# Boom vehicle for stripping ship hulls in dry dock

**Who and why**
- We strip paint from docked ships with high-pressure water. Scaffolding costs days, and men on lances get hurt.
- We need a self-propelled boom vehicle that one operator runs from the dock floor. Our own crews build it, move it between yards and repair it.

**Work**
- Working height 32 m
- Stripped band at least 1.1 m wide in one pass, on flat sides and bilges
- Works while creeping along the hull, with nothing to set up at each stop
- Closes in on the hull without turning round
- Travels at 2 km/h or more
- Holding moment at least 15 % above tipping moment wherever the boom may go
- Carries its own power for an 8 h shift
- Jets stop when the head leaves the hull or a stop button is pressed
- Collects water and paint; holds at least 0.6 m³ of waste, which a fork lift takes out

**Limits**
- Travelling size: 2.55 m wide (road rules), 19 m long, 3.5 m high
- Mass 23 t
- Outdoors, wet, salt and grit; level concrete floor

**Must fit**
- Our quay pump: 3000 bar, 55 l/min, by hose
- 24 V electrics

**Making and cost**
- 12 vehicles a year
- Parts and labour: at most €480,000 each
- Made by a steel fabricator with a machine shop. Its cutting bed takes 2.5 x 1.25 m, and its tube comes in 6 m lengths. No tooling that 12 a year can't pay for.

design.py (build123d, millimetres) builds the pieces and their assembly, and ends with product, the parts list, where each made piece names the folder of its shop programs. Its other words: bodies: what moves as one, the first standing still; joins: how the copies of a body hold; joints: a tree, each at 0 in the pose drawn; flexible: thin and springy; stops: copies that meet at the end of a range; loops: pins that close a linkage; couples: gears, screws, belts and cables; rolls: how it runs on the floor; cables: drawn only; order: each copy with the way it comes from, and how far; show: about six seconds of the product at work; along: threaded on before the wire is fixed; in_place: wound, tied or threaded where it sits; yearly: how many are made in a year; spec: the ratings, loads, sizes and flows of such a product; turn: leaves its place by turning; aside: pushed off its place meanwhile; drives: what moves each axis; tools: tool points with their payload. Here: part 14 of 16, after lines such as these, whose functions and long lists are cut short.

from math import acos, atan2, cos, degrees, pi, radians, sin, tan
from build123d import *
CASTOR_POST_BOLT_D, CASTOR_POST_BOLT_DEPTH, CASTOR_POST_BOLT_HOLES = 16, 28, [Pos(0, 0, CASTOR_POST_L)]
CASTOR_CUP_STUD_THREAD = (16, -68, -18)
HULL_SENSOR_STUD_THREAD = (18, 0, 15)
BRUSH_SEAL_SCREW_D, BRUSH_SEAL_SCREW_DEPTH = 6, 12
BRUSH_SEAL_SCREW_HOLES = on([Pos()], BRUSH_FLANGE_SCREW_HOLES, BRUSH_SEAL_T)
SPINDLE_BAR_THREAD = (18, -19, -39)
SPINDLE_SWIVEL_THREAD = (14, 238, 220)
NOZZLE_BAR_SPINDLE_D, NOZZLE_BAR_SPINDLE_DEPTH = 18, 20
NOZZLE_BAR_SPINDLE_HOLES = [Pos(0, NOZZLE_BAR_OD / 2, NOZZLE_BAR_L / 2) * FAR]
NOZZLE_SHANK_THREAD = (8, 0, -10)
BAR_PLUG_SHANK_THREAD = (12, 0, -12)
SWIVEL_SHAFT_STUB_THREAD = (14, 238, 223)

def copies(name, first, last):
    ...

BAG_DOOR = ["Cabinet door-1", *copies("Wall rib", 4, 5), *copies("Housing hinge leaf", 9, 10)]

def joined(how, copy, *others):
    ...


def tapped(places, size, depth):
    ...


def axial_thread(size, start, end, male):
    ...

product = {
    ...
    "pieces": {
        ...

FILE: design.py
        "Stiffening ring": {"folder": "stiffening_ring", "material": "stainless steel 316", "finish": "stainless steel"},
        "Brush flange": {"folder": "brush_flange", "material": "stainless steel 316", "finish": "stainless steel"},
        "Suction outlet": {"folder": "suction_outlet", "material": "stainless steel 316", "finish": "stainless steel"},
        "Trunnion pad": {"folder": "trunnion_pad", "material": "stainless steel 316", "finish": "stainless steel"},
        "Trunnion": {"folder": "trunnion", "material": "stainless steel 316", "finish": "stainless steel"},
        "Tilt sector": {"folder": "tilt_sector", "material": "stainless steel 316", "finish": "stainless steel"},
        "Drive post": {"folder": "drive_post", "material": "stainless steel 316", "finish": "stainless steel"},
        "Lifting eye": {"folder": "lifting_eye", "material": "stainless steel 316", "finish": "stainless steel"},
        "Castor post": {"folder": "castor_post", "material": "stainless steel 316", "finish": "stainless steel",
            "threads": tapped(CASTOR_POST_BOLT_HOLES, CASTOR_POST_BOLT_D, CASTOR_POST_BOLT_DEPTH)},
        "Castor rib": {"folder": "castor_rib", "material": "stainless steel 316", "finish": "stainless steel"},
        "Sensor post": {"folder": "sensor_post", "material": "stainless steel 304", "finish": "stainless steel"},
        "Hull sensor": {"bought": "inductive safety sensor, range 30, 24 V, IP69K, M18 x 1.5 stud", "material": "stainless steel 316",
            "finish": "stainless steel", "grams": 200, "threads": [axial_thread(*HULL_SENSOR_STUD_THREAD, male=True)]},
        "Lead grommet": {"bought": "push-in rubber grommet for a 14 bore and a 6 cable", "material": "rubber EPDM", "finish": "black rubber"},
        "Castor cup": {"bought": "sealed stainless ball castor, 38 ball, 2 kN, stud M16", "material": "stainless steel 316",
            "finish": "stainless steel", "grams": 550, "threads": [axial_thread(*CASTOR_CUP_STUD_THREAD, male=True)]},
        "Castor ball": {"bought": "sealed stainless ball castor, 38 ball, 2 kN, stud M16", "material": "stainless steel 316",
            "finish": "stainless steel", "grams": 220},
        "Brush seal": {"bought": "strip brush seal, dense nylon bristle on a backing ring with M6 inserts", "material": "PA6",
            "finish": "#6c6668 plastic", "grams": 3000, "threads": tapped(BRUSH_SEAL_SCREW_HOLES, BRUSH_SEAL_SCREW_D, BRUSH_SEAL_SCREW_DEPTH)},
        "Spindle housing": {"folder": "spindle_housing", "material": "stainless steel 316", "finish": "stainless steel"},
        "Bearing outer ring": {"bought": "angular contact ball bearing 7206 B 2RS, 30 x 62 x 16", "material": "bearing steel 100Cr6",
            "finish": "steel", "grams": 120},
        "Bearing inner ring": {"bought": "angular contact ball bearing 7206 B 2RS, 30 x 62 x 16", "material": "bearing steel 100Cr6",
            "finish": "steel", "grams": 80},
        "Spindle seal": {"bought": "rotary shaft seal 40 x 62 x 7", "material": "rubber NBR", "finish": "black rubber"},
        "Spindle": {"folder": "spindle", "material": "stainless steel 420", "finish": "stainless steel",
            "threads": [axial_thread(*SPINDLE_BAR_THREAD, male=True)] + [axial_thread(*SPINDLE_SWIVEL_THREAD, male=False)]},
        "Bearing shim": {"bought": "shim ring DIN 988 30 x 42 x 1", "material": "stainless steel 304", "finish": "stainless steel"},
        "Pulley key": {"bought": "parallel key DIN 6885 A 8x7x36", "material": "stainless steel 316", "finish": "stainless steel"},
        "Pulley": {"bought": "flanged twin timing pulley, 30 teeth AT10, bore 30 with keyway", "material": "stainless steel 304",
            "finish": "stainless steel"},
        "Circlip 30": {"bought": "retaining ring (circlip) DIN 471 30x1.5", "material": "stainless spring steel 301",
            "finish": "stainless steel", "flexible": True},
        "Cap screw M8x25": {"bought": "ISO4762 M8x25", "material": "stainless steel 316"},
        "Nozzle bar": {"folder": "nozzle_bar", "material": "stainless steel 420", "finish": "stainless steel",
            "threads": tapped(NOZZLE_BAR_SPINDLE_HOLES, NOZZLE_BAR_SPINDLE_D, NOZZLE_BAR_SPINDLE_DEPTH)},
        "Bar clamp": {"folder": "bar_clamp", "material": "stainless steel 304", "finish": "stainless steel"},
        "Clamp peg": {"folder": "clamp_peg", "material": "stainless steel 304", "finish": "stainless steel"},
        "Cap screw M10x60": {"bought": "ISO4762 M10x60", "material": "stainless steel 316"},
        "Nozzle": {"bought": "sapphire nozzle 0.4 mm, 3000 bar, M8 with sealing cone", "material": "stainless steel 316",
            "finish": "stainless steel", "grams": 12, "threads": [axial_thread(*NOZZLE_SHANK_THREAD, male=True)]},
        "Bar plug": {"bought": "cone plug 3000 bar, M12", "material": "stainless steel 316", "finish": "stainless steel", "grams": 22,
            "threads": [axial_thread(*BAR_PLUG_SHANK_THREAD, male=True)]},
        "Cone insert": {"bought": "double-cone sealing insert 3000 bar, 3 bore", "material": "stainless steel 316", "finish": "stainless steel"},
        "Drive plate": {"folder": "drive_plate", "material": "stainless steel 316", "finish": "stainless steel"},
        "Belt guard": {"folder": "belt_guard", "material": "stainless steel 316", "finish": "stainless steel"},
        "Motor slide": {"folder": "motor_slide", "material": "stainless steel 316", "finish": "stainless steel"},
        "Spindle motor": {"bought": "axial piston hydraulic motor 16 cc, 60 N m at 240 bar, 2500 rpm, with speed encoder",
            "material": "cast iron", "finish": "#8d8f92 paint", "grams": 6000},
        "Motor shaft": {"bought": "axial piston hydraulic motor 16 cc, 60 N m at 240 bar, 2500 rpm, with speed encoder",
            "material": "alloy steel 42CrMo4", "finish": "steel", "grams": 1000},
        "Cap screw M10x25": {"bought": "ISO4762 M10x25", "material": "stainless steel 316"},
        "Belt": {"bought": "endless toothed belt AT10 x 980, cut 18 wide", "material": "rubber CR", "finish": "black rubber", "grams": 80},
        "Swivel shim": {"bought": "laminated peel shim 110 x 50 x 2, leaves of 0.1", "material": "stainless steel 304", "finish": "stainless steel"},
        "Swivel body": {"bought": "high-pressure rotary swivel 3000 bar, 2500 rpm, M14 x 1.5, with weep holes",
            "material": "stainless steel 316", "finish": "stainless steel", "grams": 2600},
        "Swivel shaft": {"bought": "high-pressure rotary swivel 3000 bar, 2500 rpm, M14 x 1.5, with weep holes",
            "material": "stainless steel 316", "finish": "stainless steel", "grams": 400,
            "threads": [axial_thread(*SWIVEL_SHAFT_STUB_THREAD, male=True)]},
        "Tilt pin": {"folder": "tilt_pin", "material": "stainless steel 316", "finish": "stainless steel"},
        "Cap screw M16x100": {"bought": "ISO4762 M16x100"},
        "Circlip 70": {"bought": "retaining ring (circlip) DIN 471 70 x 2.5", "material": "stainless spring steel 301",
            "finish": "stainless steel", "flexible": True},
        "Cabinet floor": {"folder": "cabinet_floor", "material": "structural steel S355", "finish": "#d39a1e paint"},
        "Cabinet front": {"folder": "cabinet_front", "material": "structural steel S355", "finish": "#d39a1e paint"},
        "Cabinet pad": {"folder": "cabinet_pad", "material": "structural steel S355", "finish": "#d39a1e paint"},
        "Cabinet beam": {"folder": "cabinet_beam", "material": "structural steel S355", "finish": "#d39a1e paint"},
        "Short beam": {"folder": "short_beam", "material": "structural steel S355", "finish": "#d39a1e paint"},
        "Partition": {"folder": "partition", "material": "structural steel S355", "finish": "#d39a1e paint"},
        "Air spigot": {"folder": "air_spigot", "material": "structural steel S355", "finish": "#d39a1e paint"},
        "Drain spigot": {"folder": "drain_spigot", "material": "structural steel S355", "finish": "#d39a1e paint"},
        "Blind boss": {"folder": "blind_boss", "material": "structural steel S355", "finish": "#d39a1e paint"},
        "Cabinet side": {"folder": "cabinet_side", "material": "structural steel S355", "finish": "#d39a1e paint"},
        "Grating": {"folder": "grating", "material": "stainless steel 304", "finish": "stainless steel"},
        "Tray bearer": {"folder": "tray_bearer", "material": "structural steel S355", "finish": "#d39a1e paint"},
        "Fork pocket": {"folder": "fork_pocket", "material": "stainless steel 304", "finish": "stainless steel"},
        "Bag post": {"folder": "bag_post", "material": "stainless steel 304", "finish": "stainless steel"},
        "Bag rail": {"folder": "bag_rail", "material": "stainless steel 304", "finish": "stainless steel"},
        "Machine shelf": {"folder": "machine_shelf", "material": "mild steel S235", "finish": "#d39a1e paint"},
        "Cabinet rib": {"folder": "cabinet_rib", "material": "structural steel S355", "finish": "#d39a1e paint"},
        "Wall rib": {"folder": "wall_rib", "material": "structural steel S355", "finish": "#d39a1e paint"},
        "Cabinet rear": {"folder": "cabinet_rear", "material": "structural steel S355", "finish": "#d39a1e paint"},
        "Cabinet far rear": {"folder": "cabinet_far_rear", "material": "structural steel S355", "finish": "#d39a1e paint"},
        "Cabinet lid": {"folder": "cabinet_lid", "material": "structural steel S355", "finish": "#d39a1e paint"},
        "Inlet pipe": {"folder": "inlet_pipe", "material": "mild steel S235", "finish": "#d39a1e paint"},
        "Inlet elbow": {"bought": "weld elbow 90 degrees, 100 x 3, R100", "material": "mild steel S235", "finish": "#d39a1e paint"},
        "Cabinet hood": {"folder": "cabinet_hood", "material": "mild steel S235", "finish": "#e9ecec paint"},
        "Hose saddle": {"folder": "hose_saddle", "material": "mild steel S235", "finish": "#d39a1e paint"},
        "Coupling plate": {"folder": "coupling_plate", "material": "mild steel S235", "finish": "#d39a1e paint"},
        "Waste pipe": {"folder": "waste_pipe", "material": "mild steel S235", "finish": "#2f3841 paint"},
        "Waste coupling": {"bought": "cam and groove coupling EN 14420-7, DN 50, weld socket to hose tail", "material": "stainless steel 316",
            "finish": "#2f3841 paint", "grams": 1700},
        "Grommet 60x5": {"bought": "rubber grommet for a 60 hole in 5 plate", "material": "rubber NBR", "finish": "black rubber"},
        "Grommet 100x5": {"bought": "rubber grommet for a 100 hole in 5 plate", "material": "rubber NBR", "finish": "black rubber"},
        "Vacuum blower": {"bought": "side-channel blower 500 m3/h, with hydraulic motor, relief valve set to 80 mbar, and vacuum sensor",
            "material": "aluminium A380", "finish": "aluminium", "grams": 85000},
        "Waste pump": {"bought": "peristaltic pump 80 l/min with hydraulic motor", "material": "cast iron", "finish": "#4a5560 paint",
            "grams": 60000},
        "Mist filter": {"bought": "mist filter cassette 500 x 500, stainless mesh", "material": "stainless steel 304",
            "finish": "stainless steel", "grams": 6000},
        "Filter bag": {"bought": "filter big bag 900 x 900 x 950, 100 micron mesh", "material": "PP", "finish": "black plastic", "grams": 3000},
        "Door gasket": {"folder": "door_gasket", "material": "foam", "finish": "green rubber"},
        "Cabinet door": {"folder": "cabinet_door", "material": "mild steel S235", "finish": "#d39a1e paint"},
        "Machine hatch": {"folder": "machine_hatch", "material": "mild steel S235", "finish": "#d39a1e paint"},
        "Door pad": {"folder": "door_pad", "material": "mild steel S235", "finish": "#d39a1e paint"},
        "Door stop": {"folder": "door_stop", "material": "mild steel S235", "finish": "#d39a1e paint"},
        "Dog post": {"bought": "weld-on wedge door dog, with friction disc spring", "material": "mild steel S235", "finish": "zinc steel",
            "grams": 120},
        "Door dog": {"bought": "weld-on wedge door dog, with friction disc spring", "material": "mild steel S235", "finish": "zinc steel",
            "grams": 450},
        "Button plate": {"folder": "button_plate", "material": "mild steel S235", "finish": "#d39a1e paint"},
        "Dump shelf": {"folder": "dump_shelf", "material": "structural steel S355", "finish": "#2f3841 paint"},
        "Dump valve": {"bought": "three-way water dump valve 3000 bar 65 l/min, spring to dump, 24 V 1.2 A, with position switch",
            "material": "stainless steel 316", "finish": "#17191c paint", "grams": 14000},
    },
    "bodies": {
        "chassis": [*copies("Belly plate", 1, 2), *copies("Ballast slab", 1, 4), *copies("Chassis side", 1, 2), *copies("Chassis end", 1, 2),
            *copies("Deck plate", 1, 2), *copies("Beam flange", 1, 4), *copies("Beam web", 1, 4), *copies("Beam end", 1, 4),
            *copies("Neck web", 1, 4), *copies("Deck web", 1, 4),
            *copies("Kingpin sleeve", 1, 4), *copies("Lashing eye", 1, 4), *copies("Steering anchor", 1, 2), *copies("Lower carrier", 1, 2),
            *copies("Upper carrier", 1, 2), *copies("Carrier plate", 1, 2), *copies("Kingpin bush", 1, 8), *copies("Circlip 50", 1, 2),
            "Valve block-1", *copies("Hex bolt M12x30", 1, 4), "Node box-1", "Driver board-1", "Node lid-1", *copies("Cap screw M3x8", 1, 4),
            *copies("Cap screw M4x20", 1, 4), *copies("Cap screw M6x12", 1, 4), *copies("Hinge post", 1, 12), *copies("Side keeper", 1, 4),
            *copies("End keeper", 1, 2), *copies("Grommet 100x20", 1, 4), *copies("Grommet 60x40", 1, 2), "Ring seat-1", "Slewing ring outer-1",
            *copies("Cap screw M20x140", 1, 36), *copies("Hex bolt M10x25", 3, 6), *copies("Hex bolt M12x25", 35, 42), *copies("Hex bolt M16x45", 5,
            16), "Cabinet floor-1", *copies("Cabinet front", 1, 2), *copies("Cabinet pad", 1, 2), "Partition-1", "Air spigot-1", "Drain spigot-1",
            *copies("Blind boss", 1, 4), *copies("Cabinet side", 1, 2), "Grating-1", "Machine shelf-1", "Cabinet rib-1", "Cabinet rear-1",
            "Cabinet far rear-1", "Cabinet lid-1", "Inlet pipe-1", "Cabinet hood-1", "Hose saddle-1", "Coupling plate-1", "Waste pipe-1",
            "Grommet 60x5-1", "Grommet 100x5-1", "Vacuum blower-1", "Waste pump-1", "Mist filter-1", "Filter bag-1", "Door gasket-1",
            *copies("Side sill", 1, 2), *copies("End sill", 1, 2), *copies("Grease nipple", 1, 8), "Node gasket-1", *copies("Tray bearer", 1, 2),
            *copies("Fork pocket", 1, 2), *copies("Wall rib", 1, 3), *copies("Inlet elbow", 1, 2), *copies("Hinge post", 21, 24), *copies("Door pad",
            1, 4), *copies("Dog post", 1, 4), *copies("Button plate", 1, 2), *copies("Stop button", 1, 2), *copies("Cap screw M6x12", 60, 63),
            "Dump shelf-1", "Dump valve-1", *copies("Hex bolt M12x25", 43, 46), *copies("Door stop", 1, 2),
            *copies("Cabinet beam", 1, 2), *copies("Short beam", 1, 2), *copies("Bag post", 1, 4), *copies("Bag rail", 1, 8), "Waste coupling-1"],
        "bag door": BAG_DOOR,
        "hatch": ["Machine hatch-1", *copies("Housing hinge leaf", 11, 12)],
        **{f"dog {k}": [f"Door dog-{k}"] for k in range(1, 5)},
        "knuckle 1": ["Knuckle plate-1", "Upright-1", *copies("Knuckle rib", 1, 2), "Kingpin-1", "Kingpin collar-1", "Clevis boss-1", "Lever hub-1",
            "Steering lever-1", "Lever boss-1", "Kingpin cap-1", "Hex bolt M20x45-1", "Steering pin-1", "Hub drive case-1",
            *copies("Cap screw M16x80", 1, 8), "Track pin-3", "Circlip 50-5", "Hub ring-1",
            "Lever jaw-1", "Jaw boss-1", "Steering keeper-1", *copies("Hex bolt M8x20", 17, 20)],
        "knuckle 2": ["Knuckle plate-2", "Upright-2", *copies("Knuckle rib", 3, 4), "Kingpin-2", "Kingpin collar-2", "Lever boss-5", "Lever hub-2",
            "Steering lever-2", "Lever boss-2", "Kingpin cap-2", "Hex bolt M20x45-2", "Circlip 50-3", "Track pin-1", "Hub drive case-2",
            *copies("Cap screw M16x80", 9, 16), "Hub ring-2"],
        "knuckle 3": ["Knuckle plate-3", "Upright-3", *copies("Knuckle rib", 5, 6), "Kingpin-3", "Kingpin collar-3", "Clevis boss-2", "Lever hub-3",
            "Steering lever-3", "Lever boss-3", "Kingpin cap-3", "Hex bolt M20x45-3", "Steering pin-2", "Hub drive case-3",
            *copies("Cap screw M16x80", 17, 24), "Track pin-4", "Circlip 50-6", "Hub ring-3",
            "Lever jaw-2", "Jaw boss-2", "Steering keeper-2", *copies("Hex bolt M8x20", 21, 24)],
        "knuckle 4": ["Knuckle plate-4", "Upright-4", *copies("Knuckle rib", 7, 8), "Kingpin-4", "Kingpin collar-4", "Lever boss-6", "Lever hub-4",
            "Steering lever-4", "Lever boss-4", "Kingpin cap-4", "Hex bolt M20x45-4", "Circlip 50-4", "Track pin-2", "Hub drive case-4",
            *copies("Cap screw M16x80", 25, 32), "Hub ring-4"],
        "track rod 1": ["Track rod-1", *copies("Rod end", 1, 2), *copies("Grease nipple", 16, 17)],
        "track rod 2": ["Track rod-2", *copies("Rod end", 3, 4), *copies("Grease nipple", 18, 19)],
        "steering barrel 1": ["Steering barrel-1", "Grease nipple-12"],
        "steering barrel 2": ["Steering barrel-2", "Grease nipple-13"],
        "steering rod 1": ["Steering rod-1", "Grease nipple-14"],
        "steering rod 2": ["Steering rod-2", "Grease nipple-15"],
        "wheel 1": ["Hub drive output-1", "Wheel rim-1", "Wheel disc-1", "Tyre-1", *copies("Hex bolt M20x40", 1, 10)],
        "wheel 2": ["Hub drive output-2", "Wheel rim-2", "Wheel disc-2", "Tyre-2", *copies("Hex bolt M20x40", 11, 20)],
        "wheel 3": ["Hub drive output-3", "Wheel rim-3", "Wheel disc-3", "Tyre-3", *copies("Hex bolt M20x40", 21, 30)],
        "wheel 4": ["Hub drive output-4", "Wheel rim-4", "Wheel disc-4", "Tyre-4", *copies("Hex bolt M20x40", 31, 40)],
        "door 1": [*copies("Cap screw M6x12", 5, 6), *copies("Chassis hinge leaf", 1, 2), "Chassis latch-1", "Side door-1",
            *copies("Rivet nut", 1, 2)],
        "door 2": [*copies("Cap screw M6x12", 7, 8), *copies("Chassis hinge leaf", 3, 4), "Chassis latch-2", "Side door-2",
            *copies("Rivet nut", 3, 4)],
        "door 3": [*copies("Cap screw M6x12", 9, 10), *copies("Chassis hinge leaf", 5, 6), "Chassis latch-3", "Side door-3",
            *copies("Rivet nut", 5, 6)],
        "door 4": [*copies("Cap screw M6x12", 11, 12), *copies("Chassis hinge leaf", 7, 8), "Chassis latch-4", "Side door-4",
            *copies("Rivet nut", 7, 8)],
        "bolt 1": ["Latch bolt-1"],
        "bolt 2": ["Latch bolt-2"],
        "bolt 3": ["Latch bolt-3"],
        "bolt 4": ["Latch bolt-4"],
        "door 5": [*copies("Cap screw M6x12", 13, 14), *copies("Chassis hinge leaf", 9, 10), "Chassis latch-5",
            *copies("Rivet nut", 9, 10), "End door-1", "Door strip-1"],
        "door 6": [*copies("Cap screw M6x12", 15, 16), *copies("Chassis hinge leaf", 11, 12), "Chassis latch-6",
            *copies("Rivet nut", 11, 12), "End door-2", "Door strip-2"],
        "bolt 5": ["Latch bolt-5"],
        "bolt 6": ["Latch bolt-6"],
        "turret": ["Valve block-2", *copies("Hex bolt M12x30", 7, 14), "Node box-2", "Driver board-2", "Node lid-2", *copies("Cap screw M3x8", 5, 8),
            *copies("Cap screw M4x20", 5, 8), *copies("Cap screw M6x12", 17, 20), *copies("Cap screw M6x12", 27, 34), *copies("Cap screw M6x12", 39,
            49), *copies("Hinge post", 13, 20), *copies("Rivet nut", 13, 20), *copies("Rivet nut", 25, 32), *copies("Rivet nut", 37, 39),
            "Slewing ring inner-1", "Turret base-1", *copies("Luff lug", 1, 2), *copies("Lug boss", 1, 2), *copies("Rear cheek", 1, 2),
            *copies("Front cheek", 1, 2), "Front tie-1", "Rear tie-1", *copies("Foot boss", 1, 2), "Valve bay floor-1", "Engine bay floor-1",
            "Control bay floor-1", "Fuel bay floor-1", *copies("Counterweight", 1, 2), *copies("Cap screw M20x90", 1, 32), *copies("Hex bolt M10x25",
            1, 2), "Slew drive case-1", *copies("Cap screw M16x60", 1, 8), "Diesel engine-1", "Hydraulic pump-1", *copies("Hex bolt M12x40", 1, 4),
            *copies("Hex bolt M12x25", 1, 28), "Cooler-1", *copies("Tank floor", 1, 2), *copies("Tank wall", 1, 4), *copies("Tank top", 1, 2),
            *copies("Tank head", 1, 2), *copies("Cap screw M8x20", 1, 8), *copies("Battery", 1, 2), "Control cabinet-1", "Luff base pin-1",
            *copies("Pin keeper", 1, 4), *copies("Hex bolt M16x35", 1, 2), *copies("Hex bolt M16x35", 11, 12), "Foot pin-1", "Near hood-1",
            "Far hood-1", "Near roof-1", "Far roof-1", *copies("Tail panel", 1, 2), *copies("Inner panel", 1, 2), "Side panel-1", "Engine panel-1",
            *copies("Housing post", 1, 2), *copies("Panel post", 1, 4), *copies("Door keeper", 1, 2), *copies("Nose keeper", 1, 2),
            *copies("Nose post", 1, 2), *copies("Post foot", 1, 8), *copies("Louvre", 1, 2), "Beacon-1", "Node gasket-2", "Pilot ring-1",
            *copies("Hinge plate", 1, 4), *copies("Hex bolt M8x25", 9, 16),
            "Tie rib-1"],
        "pinion": ["Slew pinion-1"],
        "luff barrel": ["Luff barrel-1", "Luff cap-1", "Luff eye-1", *copies("Valve pad", 1, 2), *copies("Luff valve", 1, 2),
            *copies("Cap screw M8x45", 1, 4), "Luff bush-1", "Luff gland-1", "Rod seal-1", "Rod wiper-1", "Gland O-ring-1",
            *copies("Cap screw M10x50", 1, 18), "Luff mouth-1", "Luff bush-2", "Grease nipple-11"],
        "luff rod": ["Luff rod-1", "Rod plug-1", "Rod saddle-1", "Rod cross tube-1", *copies("Foot bush", 1, 2), "Luff piston-1", "Piston seal-1",
            *copies("Guide ring", 1, 2), "Piston O-ring-1", *copies("Cap screw M12x65", 1, 6), "Rod foot-1", "Grease nipple-10"],
        "boom": [*copies("Hex bolt M12x30", 5, 6), *copies("Cap screw M6x12", 21, 22), *copies("Foot bush", 3, 4), *copies("Pin keeper", 5, 6),
            *copies("Hex bolt M16x35", 13, 14), *copies("Wear pad", 13, 16), *copies("Wear pad shim", 13, 16), *copies("Side pad", 7, 8),
            *copies("Side pad shim", 7, 8), "Base rear tube-1", "Base front tube-1", *copies("Base collar", 1, 2), *copies("Base collar side", 1, 2),
            "Boom end plate-1", *copies("Rope adjuster M16", 1, 2), *copies("Nut M16", 1, 2), *copies("Foot plate", 1, 2), "Foot tube-1",
            *copies("Luff plate", 1, 2), *copies("Luff boss", 1, 2), "Luff web-1", "Rest plate-1", *copies("Pipe arm", 1, 6), *copies("Pipe saddle",
            1, 6), *copies("Tray arm", 1, 8), *copies("Hose tray", 1, 4), *copies("Trough arm", 1, 4), *copies("Chain trough", 1, 2),
            *copies("Outer pipe", 1, 2), "Outer pipe gland-1", "Outer guide ring-1", "Outer pipe seal-1", *copies("Pipe cap", 1, 6),
            *copies("Cap screw M8x30", 1, 12), *copies("Hex bolt M8x30", 17, 24), *copies("Hex bolt M8x20", 9, 12), "Telescope rod-1",
            *copies("Hex bolt M16x45", 1, 4), "Mouth anchor-1", *copies("Rope adjuster M10", 1, 2), *copies("Nut M10", 1, 2), "Boom angle sensor-1",
            "Luff top pin-1", *copies("Hex bolt M8x25", 17, 20), "Grease nipple-9", *copies("Hand hole cover", 1, 2), "Length reel-1",
            *copies("Cap screw M6x12", 64, 71), "Chain end-1", *copies("Nut M16", 11, 12), *copies("Nut M10", 3, 4)],
        "middle": [*copies("Hex bolt M16x35", 3, 10), *copies("Wear pad", 1, 4), *copies("Wear pad", 9, 12), *copies("Wear pad shim", 1, 4),
            *copies("Wear pad shim", 9, 12), *copies("Side pad", 1, 2), *copies("Side pad", 5, 6), *copies("Side pad shim", 1, 2),
            *copies("Side pad shim", 5, 6), "Middle rear tube-1", "Middle front tube-1", *copies("Middle collar", 1, 2),
            *copies("Middle collar side", 1, 2), "Sheave lug-1", "Carrier arm-1", "Chain carrier-1", "Middle pipe bracket-1", *copies("Middle pipe",
            1, 2), "Middle pipe gland-1", "Middle guide ring-1", "Middle pipe seal-1", "Return pin-1", "Circlip 25-1", *copies("Hex bolt M8x30", 1,
            16), *copies("Hex bolt M8x20", 1, 8), "Telescope barrel-1", "Sheave pin-1", "Circlip 40-1", *copies("Ram shim", 1, 2), "Ram shoe-1",
            *copies("Cap screw M6x30", 1, 4), "Middle pipe mount-1", "Middle pipe clip-1", "Push tube-1", "Push post-1", *copies("Chain end", 2, 3),
            "Middle tail ring-1",
            *copies("Push gusset", 1, 2), *copies("Post splice", 1, 2),
            "Carrier bridge-1", "Carrier gusset-1", "Arm gusset-1", *copies("Carrier skid", 1, 2), *copies("Cap screw M6x30", 5, 8),
            *copies("Skid sleeve", 1, 4), *copies("Shoe sleeve", 1, 4)],
        "return sheaves": [*copies("Return sheave", 1, 2)],
        "fly": [*copies("Hex bolt M12x25", 29, 34), *copies("Wear pad", 5, 8), *copies("Wear pad shim", 5, 8), *copies("Side pad", 3, 4),
            *copies("Side pad shim", 3, 4), "Fly rear tube-1", "Fly front tube-1", *copies("Tip plate", 1, 2), *copies("Guard post", 1, 2),
            *copies("Guard bow", 1, 2), "Valve shelf-1", "Inner pipe bracket-1", *copies("Inner pipe", 1, 2), *copies("Hex bolt M8x25", 1, 8),
            *copies("Hex bolt M8x16", 1, 4), *copies("Circlip 40", 3, 4), "Fly anchor-1", *copies("Rope terminal M16", 1, 2),
            *copies("Rope terminal M10", 1, 2), "Tip valve block-1", *copies("Tip pin", 1, 2), "Ram rest-1", *copies("Cap screw M6x16", 1, 2),
            "Inner pipe mount-1", "Inner pipe clip-1", "Push tube-2", *copies("Push post", 2, 3), "Chain end-4", "Inner tail ring-1",
            *copies("Push gusset", 3, 4), *copies("Post splice", 3, 4), "Post cap-1", "Tip doubler-1",
            *copies("Rest sleeve", 1, 2)],
        "extend sheave": ["Extend sheave-1"],
        "door 7": [*copies("Cap screw M6x12", 23, 24), *copies("Housing hinge leaf", 1, 2), "Paddle latch-1",
            *copies("Rivet nut", 21, 22), "Near front door-1"],
        "bolt 7": ["Latch bolt-7"],
        "door 8": [*copies("Cap screw M6x12", 25, 26), *copies("Housing hinge leaf", 3, 4), "Paddle latch-2",
            *copies("Rivet nut", 23, 24), "Rear door-1"],
        "bolt 8": ["Latch bolt-8"],
        "door 9": [*copies("Cap screw M6x12", 35, 36), *copies("Housing hinge leaf", 5, 6), "Paddle latch-3",
            *copies("Rivet nut", 33, 34), "Far front door-1"],
        "bolt 9": ["Latch bolt-9"],
        "door 10": [*copies("Cap screw M6x12", 37, 38), *copies("Housing hinge leaf", 7, 8), "Paddle latch-4",
            *copies("Rivet nut", 35, 36), "Rear door-2"],
        "bolt 10": ["Latch bolt-10"],
        "wrist": [*copies("Hex bolt M12x40", 5, 12), "Circlip 40-2", "Wrist flange-1", *copies("Wrist cheek", 1, 2),
            *copies("Wrist rib", 1, 2), "Wrist tube-1", *copies("Wrist bush", 1, 2), "Crank pin-1", "Roll drive case-1"],
        "pitch barrel": ["Pitch barrel-1"],
        "pitch rod": ["Pitch rod-1"],
        "roll": ["Node box-3", "Driver board-3", "Node lid-3", *copies("Cap screw M3x8", 9, 12), *copies("Cap screw M4x20", 9, 12), "Circlip 25-2",
            "Circlip 40-5", "Crank pin-2", "Roll drive output-1", "Roll flange-1", *copies("Press cheek", 1, 2), "Node stay-1", "Node plate-1",
            *copies("Cap screw M12x40", 1, 12), "Press base pin-1", *copies("Cap screw M6x10", 1, 4), "Node gasket-3"],
        "arm": ["Circlip 25-3", "Press link-1", "Link eye-1", *copies("Press lug", 1, 2), "Arm root-1", "Arm diagonal-1", "Arm end-1",
            "Knee plate-1", *copies("Arm mitre plate", 1, 2),
            "Stem block-1", *copies("Link bush", 1, 2), *copies("Stem bush", 1, 2), "Cap screw M12x16-1", "Grease cup-1", "Press rod pin-1",
            "Stem sleeve-1"],
        "press barrel": ["Press barrel-1"],
        "press rod": ["Press rod-1"],
        "fork": ["Fork bar-1", *copies("Fork diagonal", 1, 2), *copies("Fork leg", 1, 2), *copies("Leg cap", 1, 2),
            *copies("Fork mitre plate", 1, 2),
            *copies("Tilt boss", 1, 2), *copies("Stop boss", 1, 2), "Stem sector-1", "Fork stem-1", *copies("Tilt bush", 1, 4),
            *copies("Cap screw M10x16", 1, 2), "Circlip 70-1"],
        "head": [*copies("Cap screw M6x12", 50, 59), *copies("Cap screw M8x20", 9, 20), *copies("Nut M16", 3, 10), *copies("Hex bolt M8x20", 13, 16),
            "Shroud back-1", *copies("Spindle pad", 1, 2), "Lower shroud-1", "Upper shroud-1", *copies("Rim tube", 1, 2), "Stiffening ring-1",
            "Brush flange-1", "Suction outlet-1", *copies("Trunnion pad", 1, 2), *copies("Trunnion", 1, 2), *copies("Tilt sector", 1, 2),
            *copies("Drive post", 1, 4), "Lifting eye-1", *copies("Castor post", 1, 8), *copies("Castor cup", 1, 8), *copies("Castor ball", 1, 8),
            "Brush seal-1", *copies("Spindle housing", 1, 2), *copies("Bearing outer ring", 1, 4), *copies("Spindle seal", 1, 2),
            *copies("Cap screw M8x25", 1, 12), "Drive plate-1", *copies("Belt guard", 1, 2), "Motor slide-1", "Spindle motor-1",
            *copies("Cap screw M10x25", 1, 4), *copies("Belt", 1, 2), *copies("Swivel shim", 1, 2), *copies("Swivel body", 1, 2), *copies("Tilt pin",
            1, 2), *copies("Cap screw M16x100", 1, 2), *copies("Sensor post", 1, 2), *copies("Hull sensor", 1, 2), *copies("Lead grommet", 1, 2),
            *copies("Castor rib", 1, 4), *copies("Hex bolt M16x30", 1, 8)],
        "spindle 1": ["Bearing inner ring-1", "Bearing inner ring-3", "Spindle-1", "Bearing shim-1", "Pulley key-1", "Pulley-1", "Circlip 30-1",
            "Nozzle bar-1", *copies("Nozzle", 1, 6), *copies("Bar plug", 1, 2), "Cone insert-1", "Swivel shaft-1", "Bar clamp-1",
            *copies("Clamp peg", 1, 4), "Cap screw M10x60-1"],
        "spindle 2": ["Bearing inner ring-2", "Bearing inner ring-4", "Spindle-2", "Bearing shim-2", "Pulley key-2", "Pulley-2", "Circlip 30-2",
            "Nozzle bar-2", *copies("Nozzle", 7, 12), *copies("Bar plug", 3, 4), "Cone insert-2", "Swivel shaft-2", "Bar clamp-2",
            *copies("Clamp peg", 5, 8), "Cap screw M10x60-2"],
        "motor shaft": ["Bearing shim-3", "Pulley key-3", "Pulley-3", "Circlip 30-3", "Motor shaft-1"],
    },
    # Welds are MAG fillet and butt welds; the stainless head and the pipes are TIG welded, and stainless is joined to plain steel with 309L.
    # All screws go in with thread lock. The treads are vulcanised onto a coat of bonding agent on the rims.
    "joins": [
        *joined("weld", "Belly plate-1", "Belly plate-2"),
        *joined("weld", "Ballast slab-1", *copies("Belly plate", 1, 2)),
        *joined("weld", "Ballast slab-2", *copies("Belly plate", 1, 2)),
        *joined("weld", "Ballast slab-3", *copies("Belly plate", 1, 2)),
        *joined("weld", "Ballast slab-4", *copies("Belly plate", 1, 2)),
        *joined("weld", "Chassis side-1", *copies("Belly plate", 1, 2)),
        *joined("weld", "Chassis side-2", *copies("Belly plate", 1, 2)),
        *joined("weld", "Chassis end-1", "Belly plate-1", *copies("Chassis side", 1, 2)),
        *joined("weld", "Chassis end-2", "Belly plate-2", *copies("Chassis side", 1, 2)),
        *joined("weld", "Deck plate-1", *copies("Chassis side", 1, 2), "Chassis end-1", "Deck plate-2"),
        *joined("weld", "Deck plate-2", *copies("Chassis side", 1, 2), "Chassis end-2"),
        *joined("weld", "Beam flange-1", "Chassis end-1"),
        *joined("weld", "Beam flange-2", "Chassis end-2"),
        *joined("weld", "Beam web-1", "Beam flange-1", "Beam flange-3"),
        *joined("weld", "Beam web-2", "Beam flange-1", "Beam flange-3"),
        *joined("weld", "Beam web-3", "Beam flange-2", "Beam flange-4"),
        *joined("weld", "Beam web-4", "Beam flange-2", "Beam flange-4"),
        *joined("weld", "Beam end-1", "Beam flange-1", "Beam flange-3", *copies("Beam web", 1, 2)),
        *joined("weld", "Beam end-2", "Beam flange-1", "Beam flange-3", *copies("Beam web", 1, 2)),
        *joined("weld", "Beam end-3", "Beam flange-2", "Beam flange-4", *copies("Beam web", 3, 4)),
        *joined("weld", "Beam end-4", "Beam flange-2", "Beam flange-4", *copies("Beam web", 3, 4)),
        *joined("weld", "Beam flange-3", "Deck plate-1"),
        *joined("weld", "Beam flange-4", "Deck plate-2"),
        *joined("weld", "Neck web-1", "Chassis end-1", "Beam web-1", "Beam flange-1", "Beam flange-3"),
        *joined("weld", "Neck web-2", "Chassis end-1", "Beam web-1", "Beam flange-1", "Beam flange-3"),
        *joined("weld", "Neck web-3", "Chassis end-2", "Beam web-3", "Beam flange-2", "Beam flange-4"),
        *joined("weld", "Neck web-4", "Chassis end-2", "Beam web-3", "Beam flange-2", "Beam flange-4"),
        *joined("weld", "Deck web-1", "Ballast slab-3", "Chassis end-1", "Deck plate-1"),
        *joined("weld", "Deck web-2", "Ballast slab-4", "Chassis end-1", "Deck plate-1"),
        *joined("weld", "Deck web-3", "Ballast slab-4", "Chassis end-2", "Deck plate-2"),
        *joined("weld", "Deck web-4", "Ballast slab-3", "Chassis end-2", "Deck plate-2"),
        *joined("weld", "Ballast slab-3", *copies("Deck plate", 1, 2)),
        *joined("weld", "Ballast slab-4", *copies("Deck plate", 1, 2)),
        *joined("weld", "Kingpin sleeve-1", "Beam flange-1", "Beam flange-3"),
        *joined("weld", "Kingpin sleeve-2", "Beam flange-1", "Beam flange-3"),
        *joined("weld", "Kingpin sleeve-3", "Beam flange-2", "Beam flange-4"),
        *joined("weld", "Kingpin sleeve-4", "Beam flange-2", "Beam flange-4"),
        *joined("weld", "Lashing eye-1", "Beam end-1"),
        *joined("weld", "Lashing eye-2", "Beam end-2"),
        *joined("weld", "Lashing eye-3", "Beam end-3"),
        *joined("weld", "Lashing eye-4", "Beam end-4"),
        *joined("weld", "Steering anchor-1", "Deck plate-1", "Beam flange-3"),
        *joined("weld", "Steering anchor-2", "Deck plate-2", "Beam flange-4"),
        *joined("weld", "Lower carrier-1", "Chassis end-2"),
        *joined("weld", "Lower carrier-2", "Chassis end-2"),
        *joined("weld", "Upper carrier-1", "Beam web-4"),
        *joined("weld", "Upper carrier-2", "Beam web-4"),
        *joined("weld", "Carrier plate-1", "Lower carrier-1", "Upper carrier-1"),
        *joined("weld", "Carrier plate-2", "Lower carrier-2", "Upper carrier-2"),
        *joined("press", "Kingpin bush-1", "Kingpin sleeve-1"),
        *joined("press", "Kingpin bush-2", "Kingpin sleeve-1"),
        *joined("press", "Kingpin bush-3", "Kingpin sleeve-2"),
        *joined("press", "Kingpin bush-4", "Kingpin sleeve-2"),
        *joined("press", "Kingpin bush-5", "Kingpin sleeve-3"),
        *joined("press", "Kingpin bush-6", "Kingpin sleeve-3"),
        *joined("press", "Kingpin bush-7", "Kingpin sleeve-4"),
        *joined("press", "Kingpin bush-8", "Kingpin sleeve-4"),
        *joined("weld", "Upright-1", "Knuckle plate-1", "Hub ring-1"),
        *joined("weld", "Upright-2", "Knuckle plate-2", "Hub ring-2"),
        *joined("weld", "Upright-3", "Knuckle plate-3", "Hub ring-3"),
        *joined("weld", "Upright-4", "Knuckle plate-4", "Hub ring-4"),
        *joined("weld", "Knuckle rib-1", "Knuckle plate-1", "Upright-1"),
        *joined("weld", "Knuckle rib-2", "Knuckle plate-1", "Upright-1"),
        *joined("weld", "Knuckle rib-3", "Knuckle plate-2", "Upright-2"),
        *joined("weld", "Knuckle rib-4", "Knuckle plate-2", "Upright-2"),
        *joined("weld", "Knuckle rib-5", "Knuckle plate-3", "Upright-3"),
        *joined("weld", "Knuckle rib-6", "Knuckle plate-3", "Upright-3"),
        *joined("weld", "Knuckle rib-7", "Knuckle plate-4", "Upright-4"),
        *joined("weld", "Knuckle rib-8", "Knuckle plate-4", "Upright-4"),
        *joined("weld", "Kingpin-1", "Knuckle plate-1"),
        *joined("weld", "Kingpin-2", "Knuckle plate-2"),
        *joined("weld", "Kingpin-3", "Knuckle plate-3"),
        *joined("weld", "Kingpin-4", "Knuckle plate-4"),
        *joined("weld", "Kingpin collar-1", "Knuckle plate-1"),
        *joined("weld", "Kingpin collar-2", "Knuckle plate-2"),
        *joined("weld", "Kingpin collar-3", "Knuckle plate-3"),
        *joined("weld", "Kingpin collar-4", "Knuckle plate-4"),
        *joined("weld", "Steering lever-1", "Lever hub-1"),
        *joined("weld", "Steering lever-2", "Lever hub-2"),
        *joined("weld", "Steering lever-3", "Lever hub-3"),
        *joined("weld", "Steering lever-4", "Lever hub-4"),
        *joined("weld", "Steering lever-1", "Lever boss-1", "Clevis boss-1"),
        *joined("weld", "Lever jaw-1", "Lever hub-1", "Jaw boss-1"),
        *joined("weld", "Steering lever-2", "Lever boss-2", "Lever boss-5"),
        *joined("weld", "Steering lever-3", "Lever boss-3", "Clevis boss-2"),
        *joined("weld", "Lever jaw-2", "Lever hub-3", "Jaw boss-2"),
        *joined("weld", "Steering lever-4", "Lever boss-4", "Lever boss-6"),
        *joined("weld", "Rod end-1", "Track rod-1"),
        *joined("weld", "Rod end-2", "Track rod-1"),
        *joined("weld", "Rod end-3", "Track rod-2"),
        *joined("weld", "Rod end-4", "Track rod-2"),
        *joined("snap", "Circlip 50-1", "Steering anchor-1"),
        *joined("snap", "Circlip 50-2", "Steering anchor-2"),
        *joined("snap", "Circlip 50-3", "Track pin-1"),
        *joined("snap", "Circlip 50-4", "Track pin-2"),
        *joined("weld", "Wheel disc-1", "Wheel rim-1"),
        *joined("weld", "Wheel disc-2", "Wheel rim-2"),
        *joined("weld", "Wheel disc-3", "Wheel rim-3"),
        *joined("weld", "Wheel disc-4", "Wheel rim-4"),
        *joined("glue", "Tyre-1", "Wheel rim-1"),
        *joined("glue", "Tyre-2", "Wheel rim-2"),
        *joined("glue", "Tyre-3", "Wheel rim-3"),
        *joined("glue", "Tyre-4", "Wheel rim-4"),
        *joined("weld", "Side keeper-1", "Chassis side-1"),
        *joined("weld", "Side keeper-2", "Chassis side-1"),
        *joined("weld", "Side keeper-3", "Chassis side-2"),
        *joined("weld", "Side keeper-4", "Chassis side-2"),
        *joined("weld", "End keeper-1", "Chassis end-1"),
        *joined("weld", "End keeper-2", "Chassis end-2"),
        *joined("crimp", "Rivet nut-1", "Side door-1"),
        *joined("crimp", "Rivet nut-2", "Side door-1"),
        *joined("crimp", "Rivet nut-3", "Side door-2"),
        *joined("crimp", "Rivet nut-4", "Side door-2"),
        *joined("crimp", "Rivet nut-5", "Side door-3"),
        *joined("crimp", "Rivet nut-6", "Side door-3"),
        *joined("crimp", "Rivet nut-7", "Side door-4"),
        *joined("crimp", "Rivet nut-8", "Side door-4"),
        *joined("crimp", "Rivet nut-9", "End door-1"),
        *joined("crimp", "Rivet nut-10", "End door-1"),
        *joined("crimp", "Rivet nut-11", "End door-2"),
        *joined("crimp", "Rivet nut-12", "End door-2"),
        *joined("weld", "Hinge post-1", "Chassis side-1"),
        *joined("weld", "Hinge post-2", "Chassis side-1"),
        *joined("weld", "Hinge post-3", "Chassis side-1"),
        *joined("weld", "Hinge post-4", "Chassis side-1"),
        *joined("weld", "Hinge post-5", "Chassis side-2"),
        *joined("weld", "Hinge post-6", "Chassis side-2"),
        *joined("weld", "Hinge post-7", "Chassis side-2"),
        *joined("weld", "Hinge post-8", "Chassis side-2"),
        *joined("weld", "Chassis hinge leaf-1", "Side door-1"),
        *joined("weld", "Chassis hinge leaf-2", "Side door-1"),
        *joined("weld", "Chassis hinge leaf-3", "Side door-2"),
        *joined("weld", "Chassis hinge leaf-4", "Side door-2"),
        *joined("weld", "Chassis hinge leaf-5", "Side door-3"),
        *joined("weld", "Chassis hinge leaf-6", "Side door-3"),
        *joined("weld", "Chassis hinge leaf-7", "Side door-4"),
        *joined("weld", "Chassis hinge leaf-8", "Side door-4"),
        *joined("weld", "Hinge post-9", "Chassis end-1"),
        *joined("weld", "Hinge post-10", "Chassis end-1"),
        *joined("weld", "Hinge post-11", "Chassis end-2"),
        *joined("weld", "Hinge post-12", "Chassis end-2"),
        *joined("weld", "Chassis hinge leaf-9", "End door-1"),
        *joined("weld", "Chassis hinge leaf-10", "End door-1"),
        *joined("weld", "Door strip-1", "End door-1"),
        *joined("weld", "Chassis hinge leaf-11", "End door-2"),
        *joined("weld", "Chassis hinge leaf-12", "End door-2"),
        *joined("weld", "Door strip-2", "End door-2"),
        *joined("snap", "Grommet 100x20-1", "Chassis end-1"),
        *joined("snap", "Grommet 100x20-2", "Chassis end-1"),
        *joined("snap", "Grommet 100x20-3", "Chassis end-2"),
        *joined("snap", "Grommet 100x20-4", "Chassis end-2"),
        *joined("snap", "Grommet 60x40-1", "Deck plate-1"),
        *joined("snap", "Grommet 60x40-2", "Deck plate-2"),
        *joined("weld", "Ring seat-1", *copies("Deck plate", 1, 2)),
        *joined("weld", "Luff lug-1", "Turret base-1"),
        *joined("weld", "Luff lug-2", "Turret base-1"),
        *joined("weld", "Lug boss-1", "Luff lug-1"),
        *joined("weld", "Lug boss-2", "Luff lug-2"),
        *joined("weld", "Rear cheek-1", "Turret base-1"),
        *joined("weld", "Rear cheek-2", "Turret base-1"),
        *joined("weld", "Front cheek-1", "Turret base-1", "Rear cheek-1"),
        *joined("weld", "Front cheek-2", "Turret base-1", "Rear cheek-2"),
        *joined("weld", "Front tie-1", *copies("Front cheek", 1, 2)),
        *joined("weld", "Tie rib-1", "Front tie-1"),

        *joined("weld", "Rear tie-1", "Turret base-1", *copies("Rear cheek", 1, 2)),
        *joined("weld", "Foot boss-1", "Rear cheek-1"),
        *joined("weld", "Foot boss-2", "Rear cheek-2"),
        *joined("weld", "Valve bay floor-1", "Turret base-1", "Front cheek-1"),
        *joined("weld", "Engine bay floor-1", "Turret base-1", "Front cheek-2"),
        *joined("weld", "Control bay floor-1", "Turret base-1", "Rear cheek-1", "Valve bay floor-1"),
        *joined("weld", "Fuel bay floor-1", "Turret base-1", "Rear cheek-2", "Engine bay floor-1"),
        *joined("weld", "Counterweight-1", "Control bay floor-1"),
        *joined("weld", "Counterweight-2", "Fuel bay floor-1"),
        *joined("weld", "Tank wall-1", "Tank floor-1", "Tank wall-2"),
        *joined("weld", "Tank wall-2", "Tank floor-1"),
        *joined("weld", "Tank wall-3", "Tank floor-2", "Tank wall-4"),
        *joined("weld", "Tank wall-4", "Tank floor-2"),
        *joined("weld", "Tank top-1", *copies("Tank wall", 1, 2)),
        *joined("weld", "Tank top-2", *copies("Tank wall", 3, 4)),
        *joined("weld", "Luff cap-1", "Luff barrel-1"),
        *joined("weld", "Luff eye-1", "Luff cap-1"),
        *joined("weld", "Valve pad-1", "Luff barrel-1"),
        *joined("weld", "Luff mouth-1", "Luff barrel-1", "Valve pad-2"),
        *joined("press", "Luff bush-1", "Luff eye-1"),
        *joined("press", "Luff bush-2", "Luff eye-1"),
        *joined("weld", "Rod foot-1", "Luff rod-1"),
        *joined("weld", "Rod plug-1", "Luff rod-1"),
        *joined("weld", "Rod saddle-1", "Rod plug-1"),
        *joined("weld", "Rod cross tube-1", "Rod saddle-1"),
        *joined("press", "Foot bush-1", "Rod cross tube-1"),
        *joined("press", "Foot bush-2", "Rod cross tube-1"),
        *joined("press", "Rod seal-1", "Luff gland-1"),
        *joined("press", "Rod wiper-1", "Luff gland-1"),
        *joined("press", "Gland O-ring-1", "Luff gland-1"),
        *joined("press", "Piston seal-1", "Luff piston-1"),
        *joined("snap", "Guide ring-1", "Luff piston-1"),
        *joined("snap", "Guide ring-2", "Luff piston-1"),
        *joined("press", "Piston O-ring-1", "Luff piston-1"),
        *joined("weld", "Base front tube-1", "Base rear tube-1"),
        *joined("weld", "Base collar-1", "Base front tube-1"),
        *joined("weld", "Base collar-2", "Base front tube-1"),
        *joined("weld", "Base collar side-1", *copies("Base collar", 1, 2)),
        *joined("weld", "Base collar side-2", *copies("Base collar", 1, 2)),
        *joined("weld", "Boom end plate-1", "Base rear tube-1"),
        *joined("weld", "Foot plate-1", "Base rear tube-1"),
        *joined("weld", "Foot plate-2", "Base rear tube-1"),
        *joined("weld", "Foot tube-1", *copies("Foot plate", 1, 2)),
        *joined("weld", "Luff plate-1", "Base rear tube-1"),
        *joined("weld", "Luff plate-2", "Base rear tube-1"),
        *joined("weld", "Luff boss-1", "Luff plate-1"),
        *joined("weld", "Luff boss-2", "Luff plate-2"),
        *joined("weld", "Luff web-1", *copies("Luff plate", 1, 2)),
        *joined("weld", "Rest plate-1", "Base front tube-1"),
        *joined("weld", "Pipe arm-1", "Base rear tube-1"),
        *joined("weld", "Pipe arm-2", "Base rear tube-1"),
        *joined("weld", "Pipe arm-3", "Base rear tube-1"),
        *joined("weld", "Pipe arm-4", "Base front tube-1"),
        *joined("weld", "Pipe arm-5", "Base front tube-1"),
        *joined("weld", "Pipe arm-6", "Base front tube-1"),
        *joined("weld", "Pipe saddle-1", "Pipe arm-1"),
        *joined("weld", "Pipe saddle-2", "Pipe arm-2"),
        *joined("weld", "Pipe saddle-3", "Pipe arm-3"),
        *joined("weld", "Pipe saddle-4", "Pipe arm-4"),
        *joined("weld", "Pipe saddle-5", "Pipe arm-5"),
        *joined("weld", "Pipe saddle-6", "Pipe arm-6"),
        *joined("weld", "Tray arm-1", "Base front tube-1"),
        *joined("weld", "Tray arm-2", "Base front tube-1"),
        *joined("weld", "Tray arm-3", "Base front tube-1"),
        *joined("weld", "Tray arm-4", "Base front tube-1"),
        *joined("weld", "Tray arm-5", "Base rear tube-1"),
        *joined("weld", "Tray arm-6", "Base rear tube-1"),
        *joined("weld", "Tray arm-7", "Base rear tube-1"),
        *joined("weld", "Tray arm-8", "Base rear tube-1"),
        *joined("weld", "Hose tray-1", *copies("Tray arm", 1, 2)),
        *joined("weld", "Hose tray-2", *copies("Tray arm", 3, 4)),
        *joined("weld", "Hose tray-3", *copies("Tray arm", 5, 6)),
        *joined("weld", "Hose tray-4", *copies("Tray arm", 7, 8)),
        *joined("weld", "Trough arm-1", "Base front tube-1"),
        *joined("weld", "Trough arm-2", "Base front tube-1"),
        *joined("weld", "Trough arm-3", "Base front tube-1"),
        *joined("weld", "Trough arm-4", "Base rear tube-1"),
        *joined("weld", "Chain trough-1", *copies("Trough arm", 1, 2)),
        *joined("weld", "Chain trough-2", *copies("Trough arm", 3, 4)),
        *joined("press", "Foot bush-3", "Foot tube-1"),
        *joined("press", "Foot bush-4", "Foot tube-1"),
        *joined("weld", "Outer pipe-1", "Outer pipe-2"),
        *joined("weld", "Outer pipe gland-1", "Outer pipe-1"),
        *joined("snap", "Outer guide ring-1", "Outer pipe gland-1"),
        *joined("press", "Outer pipe seal-1", "Outer pipe gland-1"),
        *joined("clamp", "Pipe cap-1", "Outer pipe-2"),
        *joined("clamp", "Pipe cap-2", "Outer pipe-2"),
        *joined("clamp", "Pipe cap-3", "Outer pipe-2"),
        *joined("clamp", "Pipe cap-4", "Outer pipe-1"),
        *joined("clamp", "Pipe cap-5", "Outer pipe-1"),
        *joined("clamp", "Pipe cap-6", "Outer pipe-1"),
        *joined("weld", "Middle front tube-1", "Middle rear tube-1"),
        *joined("weld", "Middle collar-1", "Middle front tube-1"),
        *joined("weld", "Middle collar-2", "Middle front tube-1"),
        *joined("weld", "Middle collar side-1", *copies("Middle collar", 1, 2)),
        *joined("weld", "Middle collar side-2", *copies("Middle collar", 1, 2)),
        *joined("weld", "Sheave lug-1", "Middle rear tube-1"),
        *joined("weld", "Carrier arm-1", "Middle collar side-2"),
        *joined("weld", "Chain carrier-1", "Carrier arm-1"),
        *joined("weld", "Middle pipe bracket-1", "Middle front tube-1"),
        *joined("weld", "Middle pipe-1", "Middle pipe-2"),
        *joined("snap", "Middle pipe mount-1", "Middle pipe bracket-1"),
        *joined("clamp", "Middle pipe clip-1", "Middle pipe mount-1"),
        *joined("press", "Middle pipe-1", "Middle pipe mount-1"),
        *joined("glue", "Middle tail ring-1", "Middle pipe-2"),
        *joined("weld", "Middle pipe gland-1", "Middle pipe-1"),
        *joined("snap", "Middle guide ring-1", "Middle pipe gland-1"),
        *joined("press", "Middle pipe seal-1", "Middle pipe gland-1"),
        *joined("snap", "Circlip 25-1", "Return pin-1"),
        *joined("weld", "Fly front tube-1", "Fly rear tube-1"),
        *joined("weld", "Tip plate-1", "Fly front tube-1"),
        *joined("weld", "Tip plate-2", "Fly front tube-1"),
        *joined("weld", "Tip doubler-1", "Tip plate-1"),
        *joined("weld", "Guard post-1", "Tip plate-1"),
        *joined("weld", "Guard post-2", "Tip plate-2"),
        *joined("weld", "Guard bow-1", "Guard post-2", "Guard bow-2"),
        *joined("weld", "Guard bow-2", "Guard post-1"),
        *joined("weld", "Valve shelf-1", "Tip plate-2"),
        *joined("weld", "Inner pipe bracket-1", "Fly front tube-1"),
        *joined("weld", "Inner pipe-1", "Inner pipe-2"),
        *joined("snap", "Inner pipe mount-1", "Inner pipe bracket-1"),
        *joined("clamp", "Inner pipe clip-1", "Inner pipe mount-1"),
        *joined("press", "Inner pipe-1", "Inner pipe mount-1"),
        *joined("glue", "Inner tail ring-1", "Inner pipe-2"),
        *joined("snap", "Circlip 40-1", "Sheave pin-1"),
        *joined("weld", "Near hood-1", "Near roof-1"),
        *joined("weld", "Tail panel-1", "Near roof-1"),
        *joined("weld", "Inner panel-1", "Near hood-1", "Near roof-1"),
        *joined("weld", "Housing post-1", "Near roof-1", "Tail panel-1"),
        *joined("weld", "Panel post-1", "Near roof-1"),
        *joined("weld", "Panel post-2", "Near roof-1"),
        *joined("weld", "Nose post-1", "Near hood-1"),
        *joined("weld", "Post foot-1", "Nose post-1"),
        *joined("weld", "Post foot-2", "Panel post-1"),
        *joined("weld", "Post foot-3", "Panel post-2"),
        *joined("weld", "Post foot-4", "Housing post-1"),
        *joined("weld", "Nose keeper-1", "Nose post-1"),
        *joined("weld", "Door keeper-1", "Panel post-2"),
        *joined("crimp", "Rivet nut-13", "Panel post-1"),
        *joined("crimp", "Rivet nut-14", "Panel post-1"),
        *joined("crimp", "Rivet nut-15", "Panel post-2"),
        *joined("crimp", "Rivet nut-16", "Panel post-2"),
        *joined("crimp", "Rivet nut-17", "Near hood-1"),
        *joined("crimp", "Rivet nut-18", "Near hood-1"),
        *joined("crimp", "Rivet nut-19", "Near hood-1"),
        *joined("crimp", "Rivet nut-20", "Near hood-1"),
        *joined("crimp", "Rivet nut-21", "Near front door-1"),
        *joined("crimp", "Rivet nut-22", "Near front door-1"),
        *joined("crimp", "Rivet nut-23", "Rear door-1"),
        *joined("crimp", "Rivet nut-24", "Rear door-1"),
        *joined("weld", "Hinge post-13", "Panel post-1"),
        *joined("weld", "Hinge post-14", "Panel post-1"),
        *joined("weld", "Hinge post-15", "Housing post-1"),
        *joined("weld", "Hinge post-16", "Housing post-1"),
        *joined("weld", "Housing hinge leaf-1", "Near front door-1"),
        *joined("weld", "Housing hinge leaf-2", "Near front door-1"),
        *joined("weld", "Housing hinge leaf-3", "Rear door-1"),
        *joined("weld", "Housing hinge leaf-4", "Rear door-1"),
        *joined("weld", "Far hood-1", "Far roof-1"),
        *joined("weld", "Tail panel-2", "Far roof-1"),
        *joined("weld", "Inner panel-2", "Far hood-1", "Far roof-1"),
        *joined("weld", "Housing post-2", "Far roof-1", "Tail panel-2"),
        *joined("weld", "Panel post-3", "Far roof-1"),
        *joined("weld", "Panel post-4", "Far roof-1"),
        *joined("weld", "Nose post-2", "Far hood-1"),
        *joined("weld", "Post foot-5", "Nose post-2"),
        *joined("weld", "Post foot-6", "Panel post-3"),
        *joined("weld", "Post foot-7", "Panel post-4"),
        *joined("weld", "Post foot-8", "Housing post-2"),
        *joined("weld", "Nose keeper-2", "Nose post-2"),
        *joined("weld", "Door keeper-2", "Panel post-4"),
        *joined("crimp", "Rivet nut-25", "Panel post-3"),
        *joined("crimp", "Rivet nut-26", "Panel post-3"),
        *joined("crimp", "Rivet nut-27", "Panel post-4"),
        *joined("crimp", "Rivet nut-28", "Panel post-4"),
        *joined("crimp", "Rivet nut-29", "Far hood-1"),
        *joined("crimp", "Rivet nut-30", "Far hood-1"),
        *joined("crimp", "Rivet nut-31", "Far hood-1"),
        *joined("crimp", "Rivet nut-32", "Far hood-1"),
        *joined("crimp", "Rivet nut-33", "Far front door-1"),
        *joined("crimp", "Rivet nut-34", "Far front door-1"),
        *joined("crimp", "Rivet nut-35", "Rear door-2"),
        *joined("crimp", "Rivet nut-36", "Rear door-2"),
        *joined("weld", "Hinge post-17", "Panel post-3"),
        *joined("weld", "Hinge post-18", "Panel post-3"),
        *joined("weld", "Hinge post-19", "Housing post-2"),
        *joined("weld", "Hinge post-20", "Housing post-2"),
        *joined("weld", "Housing hinge leaf-5", "Far front door-1"),
        *joined("weld", "Housing hinge leaf-6", "Far front door-1"),
        *joined("weld", "Housing hinge leaf-7", "Rear door-2"),
        *joined("weld", "Housing hinge leaf-8", "Rear door-2"),
        *joined("crimp", "Rivet nut-37", "Far roof-1"),
        *joined("crimp", "Rivet nut-38", "Far roof-1"),
        *joined("crimp", "Rivet nut-39", "Far roof-1"),
        *joined("weld", "Wrist cheek-1", "Wrist flange-1"),
        *joined("weld", "Wrist cheek-2", "Wrist flange-1"),
        *joined("weld", "Wrist rib-1", "Wrist flange-1", "Wrist cheek-1"),
        *joined("weld", "Wrist rib-2", "Wrist flange-1", "Wrist cheek-2"),
        *joined("weld", "Wrist tube-1", *copies("Wrist cheek", 1, 2)),
        *joined("press", "Wrist bush-1", "Wrist tube-1"),
        *joined("press", "Wrist bush-2", "Wrist tube-1"),
        *joined("snap", "Circlip 40-2", "Crank pin-1"),
        *joined("snap", "Circlip 40-3", "Tip pin-1"),
        *joined("snap", "Circlip 40-4", "Tip pin-2"),
        *joined("weld", "Press cheek-1", "Roll flange-1"),
        *joined("weld", "Press cheek-2", "Roll flange-1"),
        *joined("weld", "Node stay-1", "Press cheek-1"),
        *joined("weld", "Node plate-1", "Node stay-1"),
        *joined("weld", "Link eye-1", "Press link-1"),
        *joined("weld", "Press lug-1", "Press link-1"),
        *joined("weld", "Press lug-2", "Press link-1"),
        *joined("weld", "Knee plate-1", "Press link-1", "Arm root-1"),
        *joined("weld", "Arm mitre plate-1", "Arm root-1", "Arm diagonal-1"),
        *joined("weld", "Arm mitre plate-2", "Arm diagonal-1", "Arm end-1"),
        *joined("weld", "Stem block-1", "Arm end-1"),
        *joined("press", "Link bush-1", "Link eye-1"),
        *joined("press", "Link bush-2", "Link eye-1"),
        *joined("press", "Stem bush-1", "Stem sleeve-1"),
        *joined("press", "Stem bush-2", "Stem block-1"),
        *joined("weld", "Stem sleeve-1", "Stem block-1"),
        *joined("snap", "Circlip 40-5", "Crank pin-2"),
        *joined("snap", "Circlip 25-2", "Press base pin-1"),
        *joined("snap", "Circlip 25-3", "Press rod pin-1"),
        *joined("weld", "Fork mitre plate-1", "Fork bar-1", "Fork diagonal-1"),
        *joined("weld", "Fork mitre plate-2", "Fork bar-1", "Fork diagonal-2"),
        *joined("weld", "Fork leg-1", "Fork diagonal-1"),
        *joined("weld", "Fork leg-2", "Fork diagonal-2"),
        *joined("weld", "Leg cap-1", "Fork leg-1"),
        *joined("weld", "Leg cap-2", "Fork leg-2"),
        *joined("weld", "Tilt boss-1", "Fork leg-1"),
        *joined("weld", "Tilt boss-2", "Fork leg-2"),
        *joined("weld", "Stop boss-1", "Fork leg-1"),
        *joined("weld", "Stop boss-2", "Fork leg-2"),
        *joined("weld", "Stem sector-1", "Fork bar-1"),
        *joined("weld", "Fork stem-1", "Fork bar-1"),
        *joined("press", "Tilt bush-1", "Tilt boss-1"),
        *joined("press", "Tilt bush-2", "Tilt boss-1"),
        *joined("press", "Tilt bush-3", "Tilt boss-2"),
        *joined("press", "Tilt bush-4", "Tilt boss-2"),
        *joined("weld", "Spindle pad-1", "Shroud back-1"),
        *joined("weld", "Spindle pad-2", "Shroud back-1"),
        *joined("weld", "Lower shroud-1", "Shroud back-1"),
        *joined("weld", "Upper shroud-1", "Shroud back-1", "Lower shroud-1"),
        *joined("weld", "Rim tube-1", "Lower shroud-1", "Rim tube-2"),
        *joined("weld", "Rim tube-2", "Upper shroud-1"),
        *joined("weld", "Stiffening ring-1", "Shroud back-1"),
        *joined("weld", "Brush flange-1", "Lower shroud-1", "Upper shroud-1"),
        *joined("weld", "Suction outlet-1", "Lower shroud-1"),
        *joined("weld", "Trunnion pad-1", "Lower shroud-1", "Upper shroud-1"),
        *joined("weld", "Trunnion pad-2", "Lower shroud-1", "Upper shroud-1"),
        *joined("weld", "Trunnion-1", "Trunnion pad-1"),
        *joined("weld", "Trunnion-2", "Trunnion pad-2"),
        *joined("weld", "Tilt sector-1", "Trunnion-1"),
        *joined("weld", "Tilt sector-2", "Trunnion-2"),
        *joined("weld", "Drive post-1", "Shroud back-1"),
        *joined("weld", "Drive post-2", "Shroud back-1"),
        *joined("weld", "Drive post-3", "Shroud back-1"),
        *joined("weld", "Drive post-4", "Shroud back-1"),
        *joined("weld", "Lifting eye-1", "Stiffening ring-1"),
        *joined("weld", "Castor post-1", "Shroud back-1", "Upper shroud-1"),
        *joined("weld", "Castor post-2", "Shroud back-1", "Upper shroud-1"),
        *joined("weld", "Castor post-3", "Shroud back-1", "Lower shroud-1"),
        *joined("weld", "Castor post-4", "Shroud back-1", "Lower shroud-1"),
        *joined("weld", "Castor post-5", "Shroud back-1", *copies("Castor rib", 1, 2)),
        *joined("weld", "Castor post-6", "Shroud back-1", *copies("Castor rib", 3, 4)),
        *joined("weld", "Castor post-7", "Shroud back-1", "Upper shroud-1"),
        *joined("weld", "Castor post-8", "Shroud back-1", "Lower shroud-1"),
        *joined("weld", "Shroud back-1", *copies("Castor rib", 1, 4)),
        *joined("weld", "Lower shroud-1", "Castor rib-1", "Castor rib-4"),
        *joined("weld", "Upper shroud-1", *copies("Castor rib", 2, 3)),
        *joined("press", "Bearing outer ring-1", "Spindle housing-1"),
        *joined("press", "Bearing outer ring-2", "Spindle housing-2"),
        *joined("press", "Bearing outer ring-3", "Spindle housing-1"),
        *joined("press", "Bearing outer ring-4", "Spindle housing-2"),
        *joined("press", "Spindle seal-1", "Spindle housing-1"),
        *joined("press", "Spindle seal-2", "Spindle housing-2"),
        *joined("press", "Spindle-1", "Bearing inner ring-1", "Bearing inner ring-3"),
        *joined("press", "Spindle-2", "Bearing inner ring-2", "Bearing inner ring-4"),
        *joined("snap", "Circlip 30-1", "Spindle-1"),
        *joined("snap", "Circlip 30-2", "Spindle-2"),
        *joined("weld", "Belt guard-1", "Drive plate-1"),
        *joined("weld", "Belt guard-2", "Drive plate-1"),
        *joined("snap", "Circlip 30-3", "Motor shaft-1"),
        *joined("snap", "Circlip 70-1", "Fork stem-1"),
        *joined("weld", "Cabinet front-1", "Cabinet floor-1", "Cabinet front-2"),
        *joined("weld", "Cabinet front-2", "Cabinet floor-1"),
        *joined("weld", "Cabinet pad-1", "Cabinet front-2"),
        *joined("weld", "Cabinet pad-2", "Cabinet front-1"),
        *joined("weld", "Cabinet beam-1", "Cabinet pad-1", "Cabinet side-1", "Partition-1", *copies("Cabinet front", 1, 2)),
        *joined("weld", "Cabinet beam-2", "Cabinet pad-1", "Cabinet side-1", "Partition-1", *copies("Cabinet front", 1, 2)),
        *joined("weld", "Short beam-1", "Cabinet pad-2", "Cabinet side-2", "Partition-1", "Cabinet front-1"),
        *joined("weld", "Short beam-2", "Cabinet pad-2", "Cabinet side-2", "Partition-1", "Cabinet front-1"),
        *joined("weld", "Partition-1", "Cabinet floor-1", "Cabinet front-1"),
        *joined("weld", "Air spigot-1", "Partition-1"),
        *joined("weld", "Drain spigot-1", "Partition-1"),
        *joined("weld", "Blind boss-1", "Partition-1"),
        *joined("weld", "Blind boss-2", "Partition-1"),
        *joined("weld", "Blind boss-3", "Partition-1"),
        *joined("weld", "Blind boss-4", "Partition-1"),
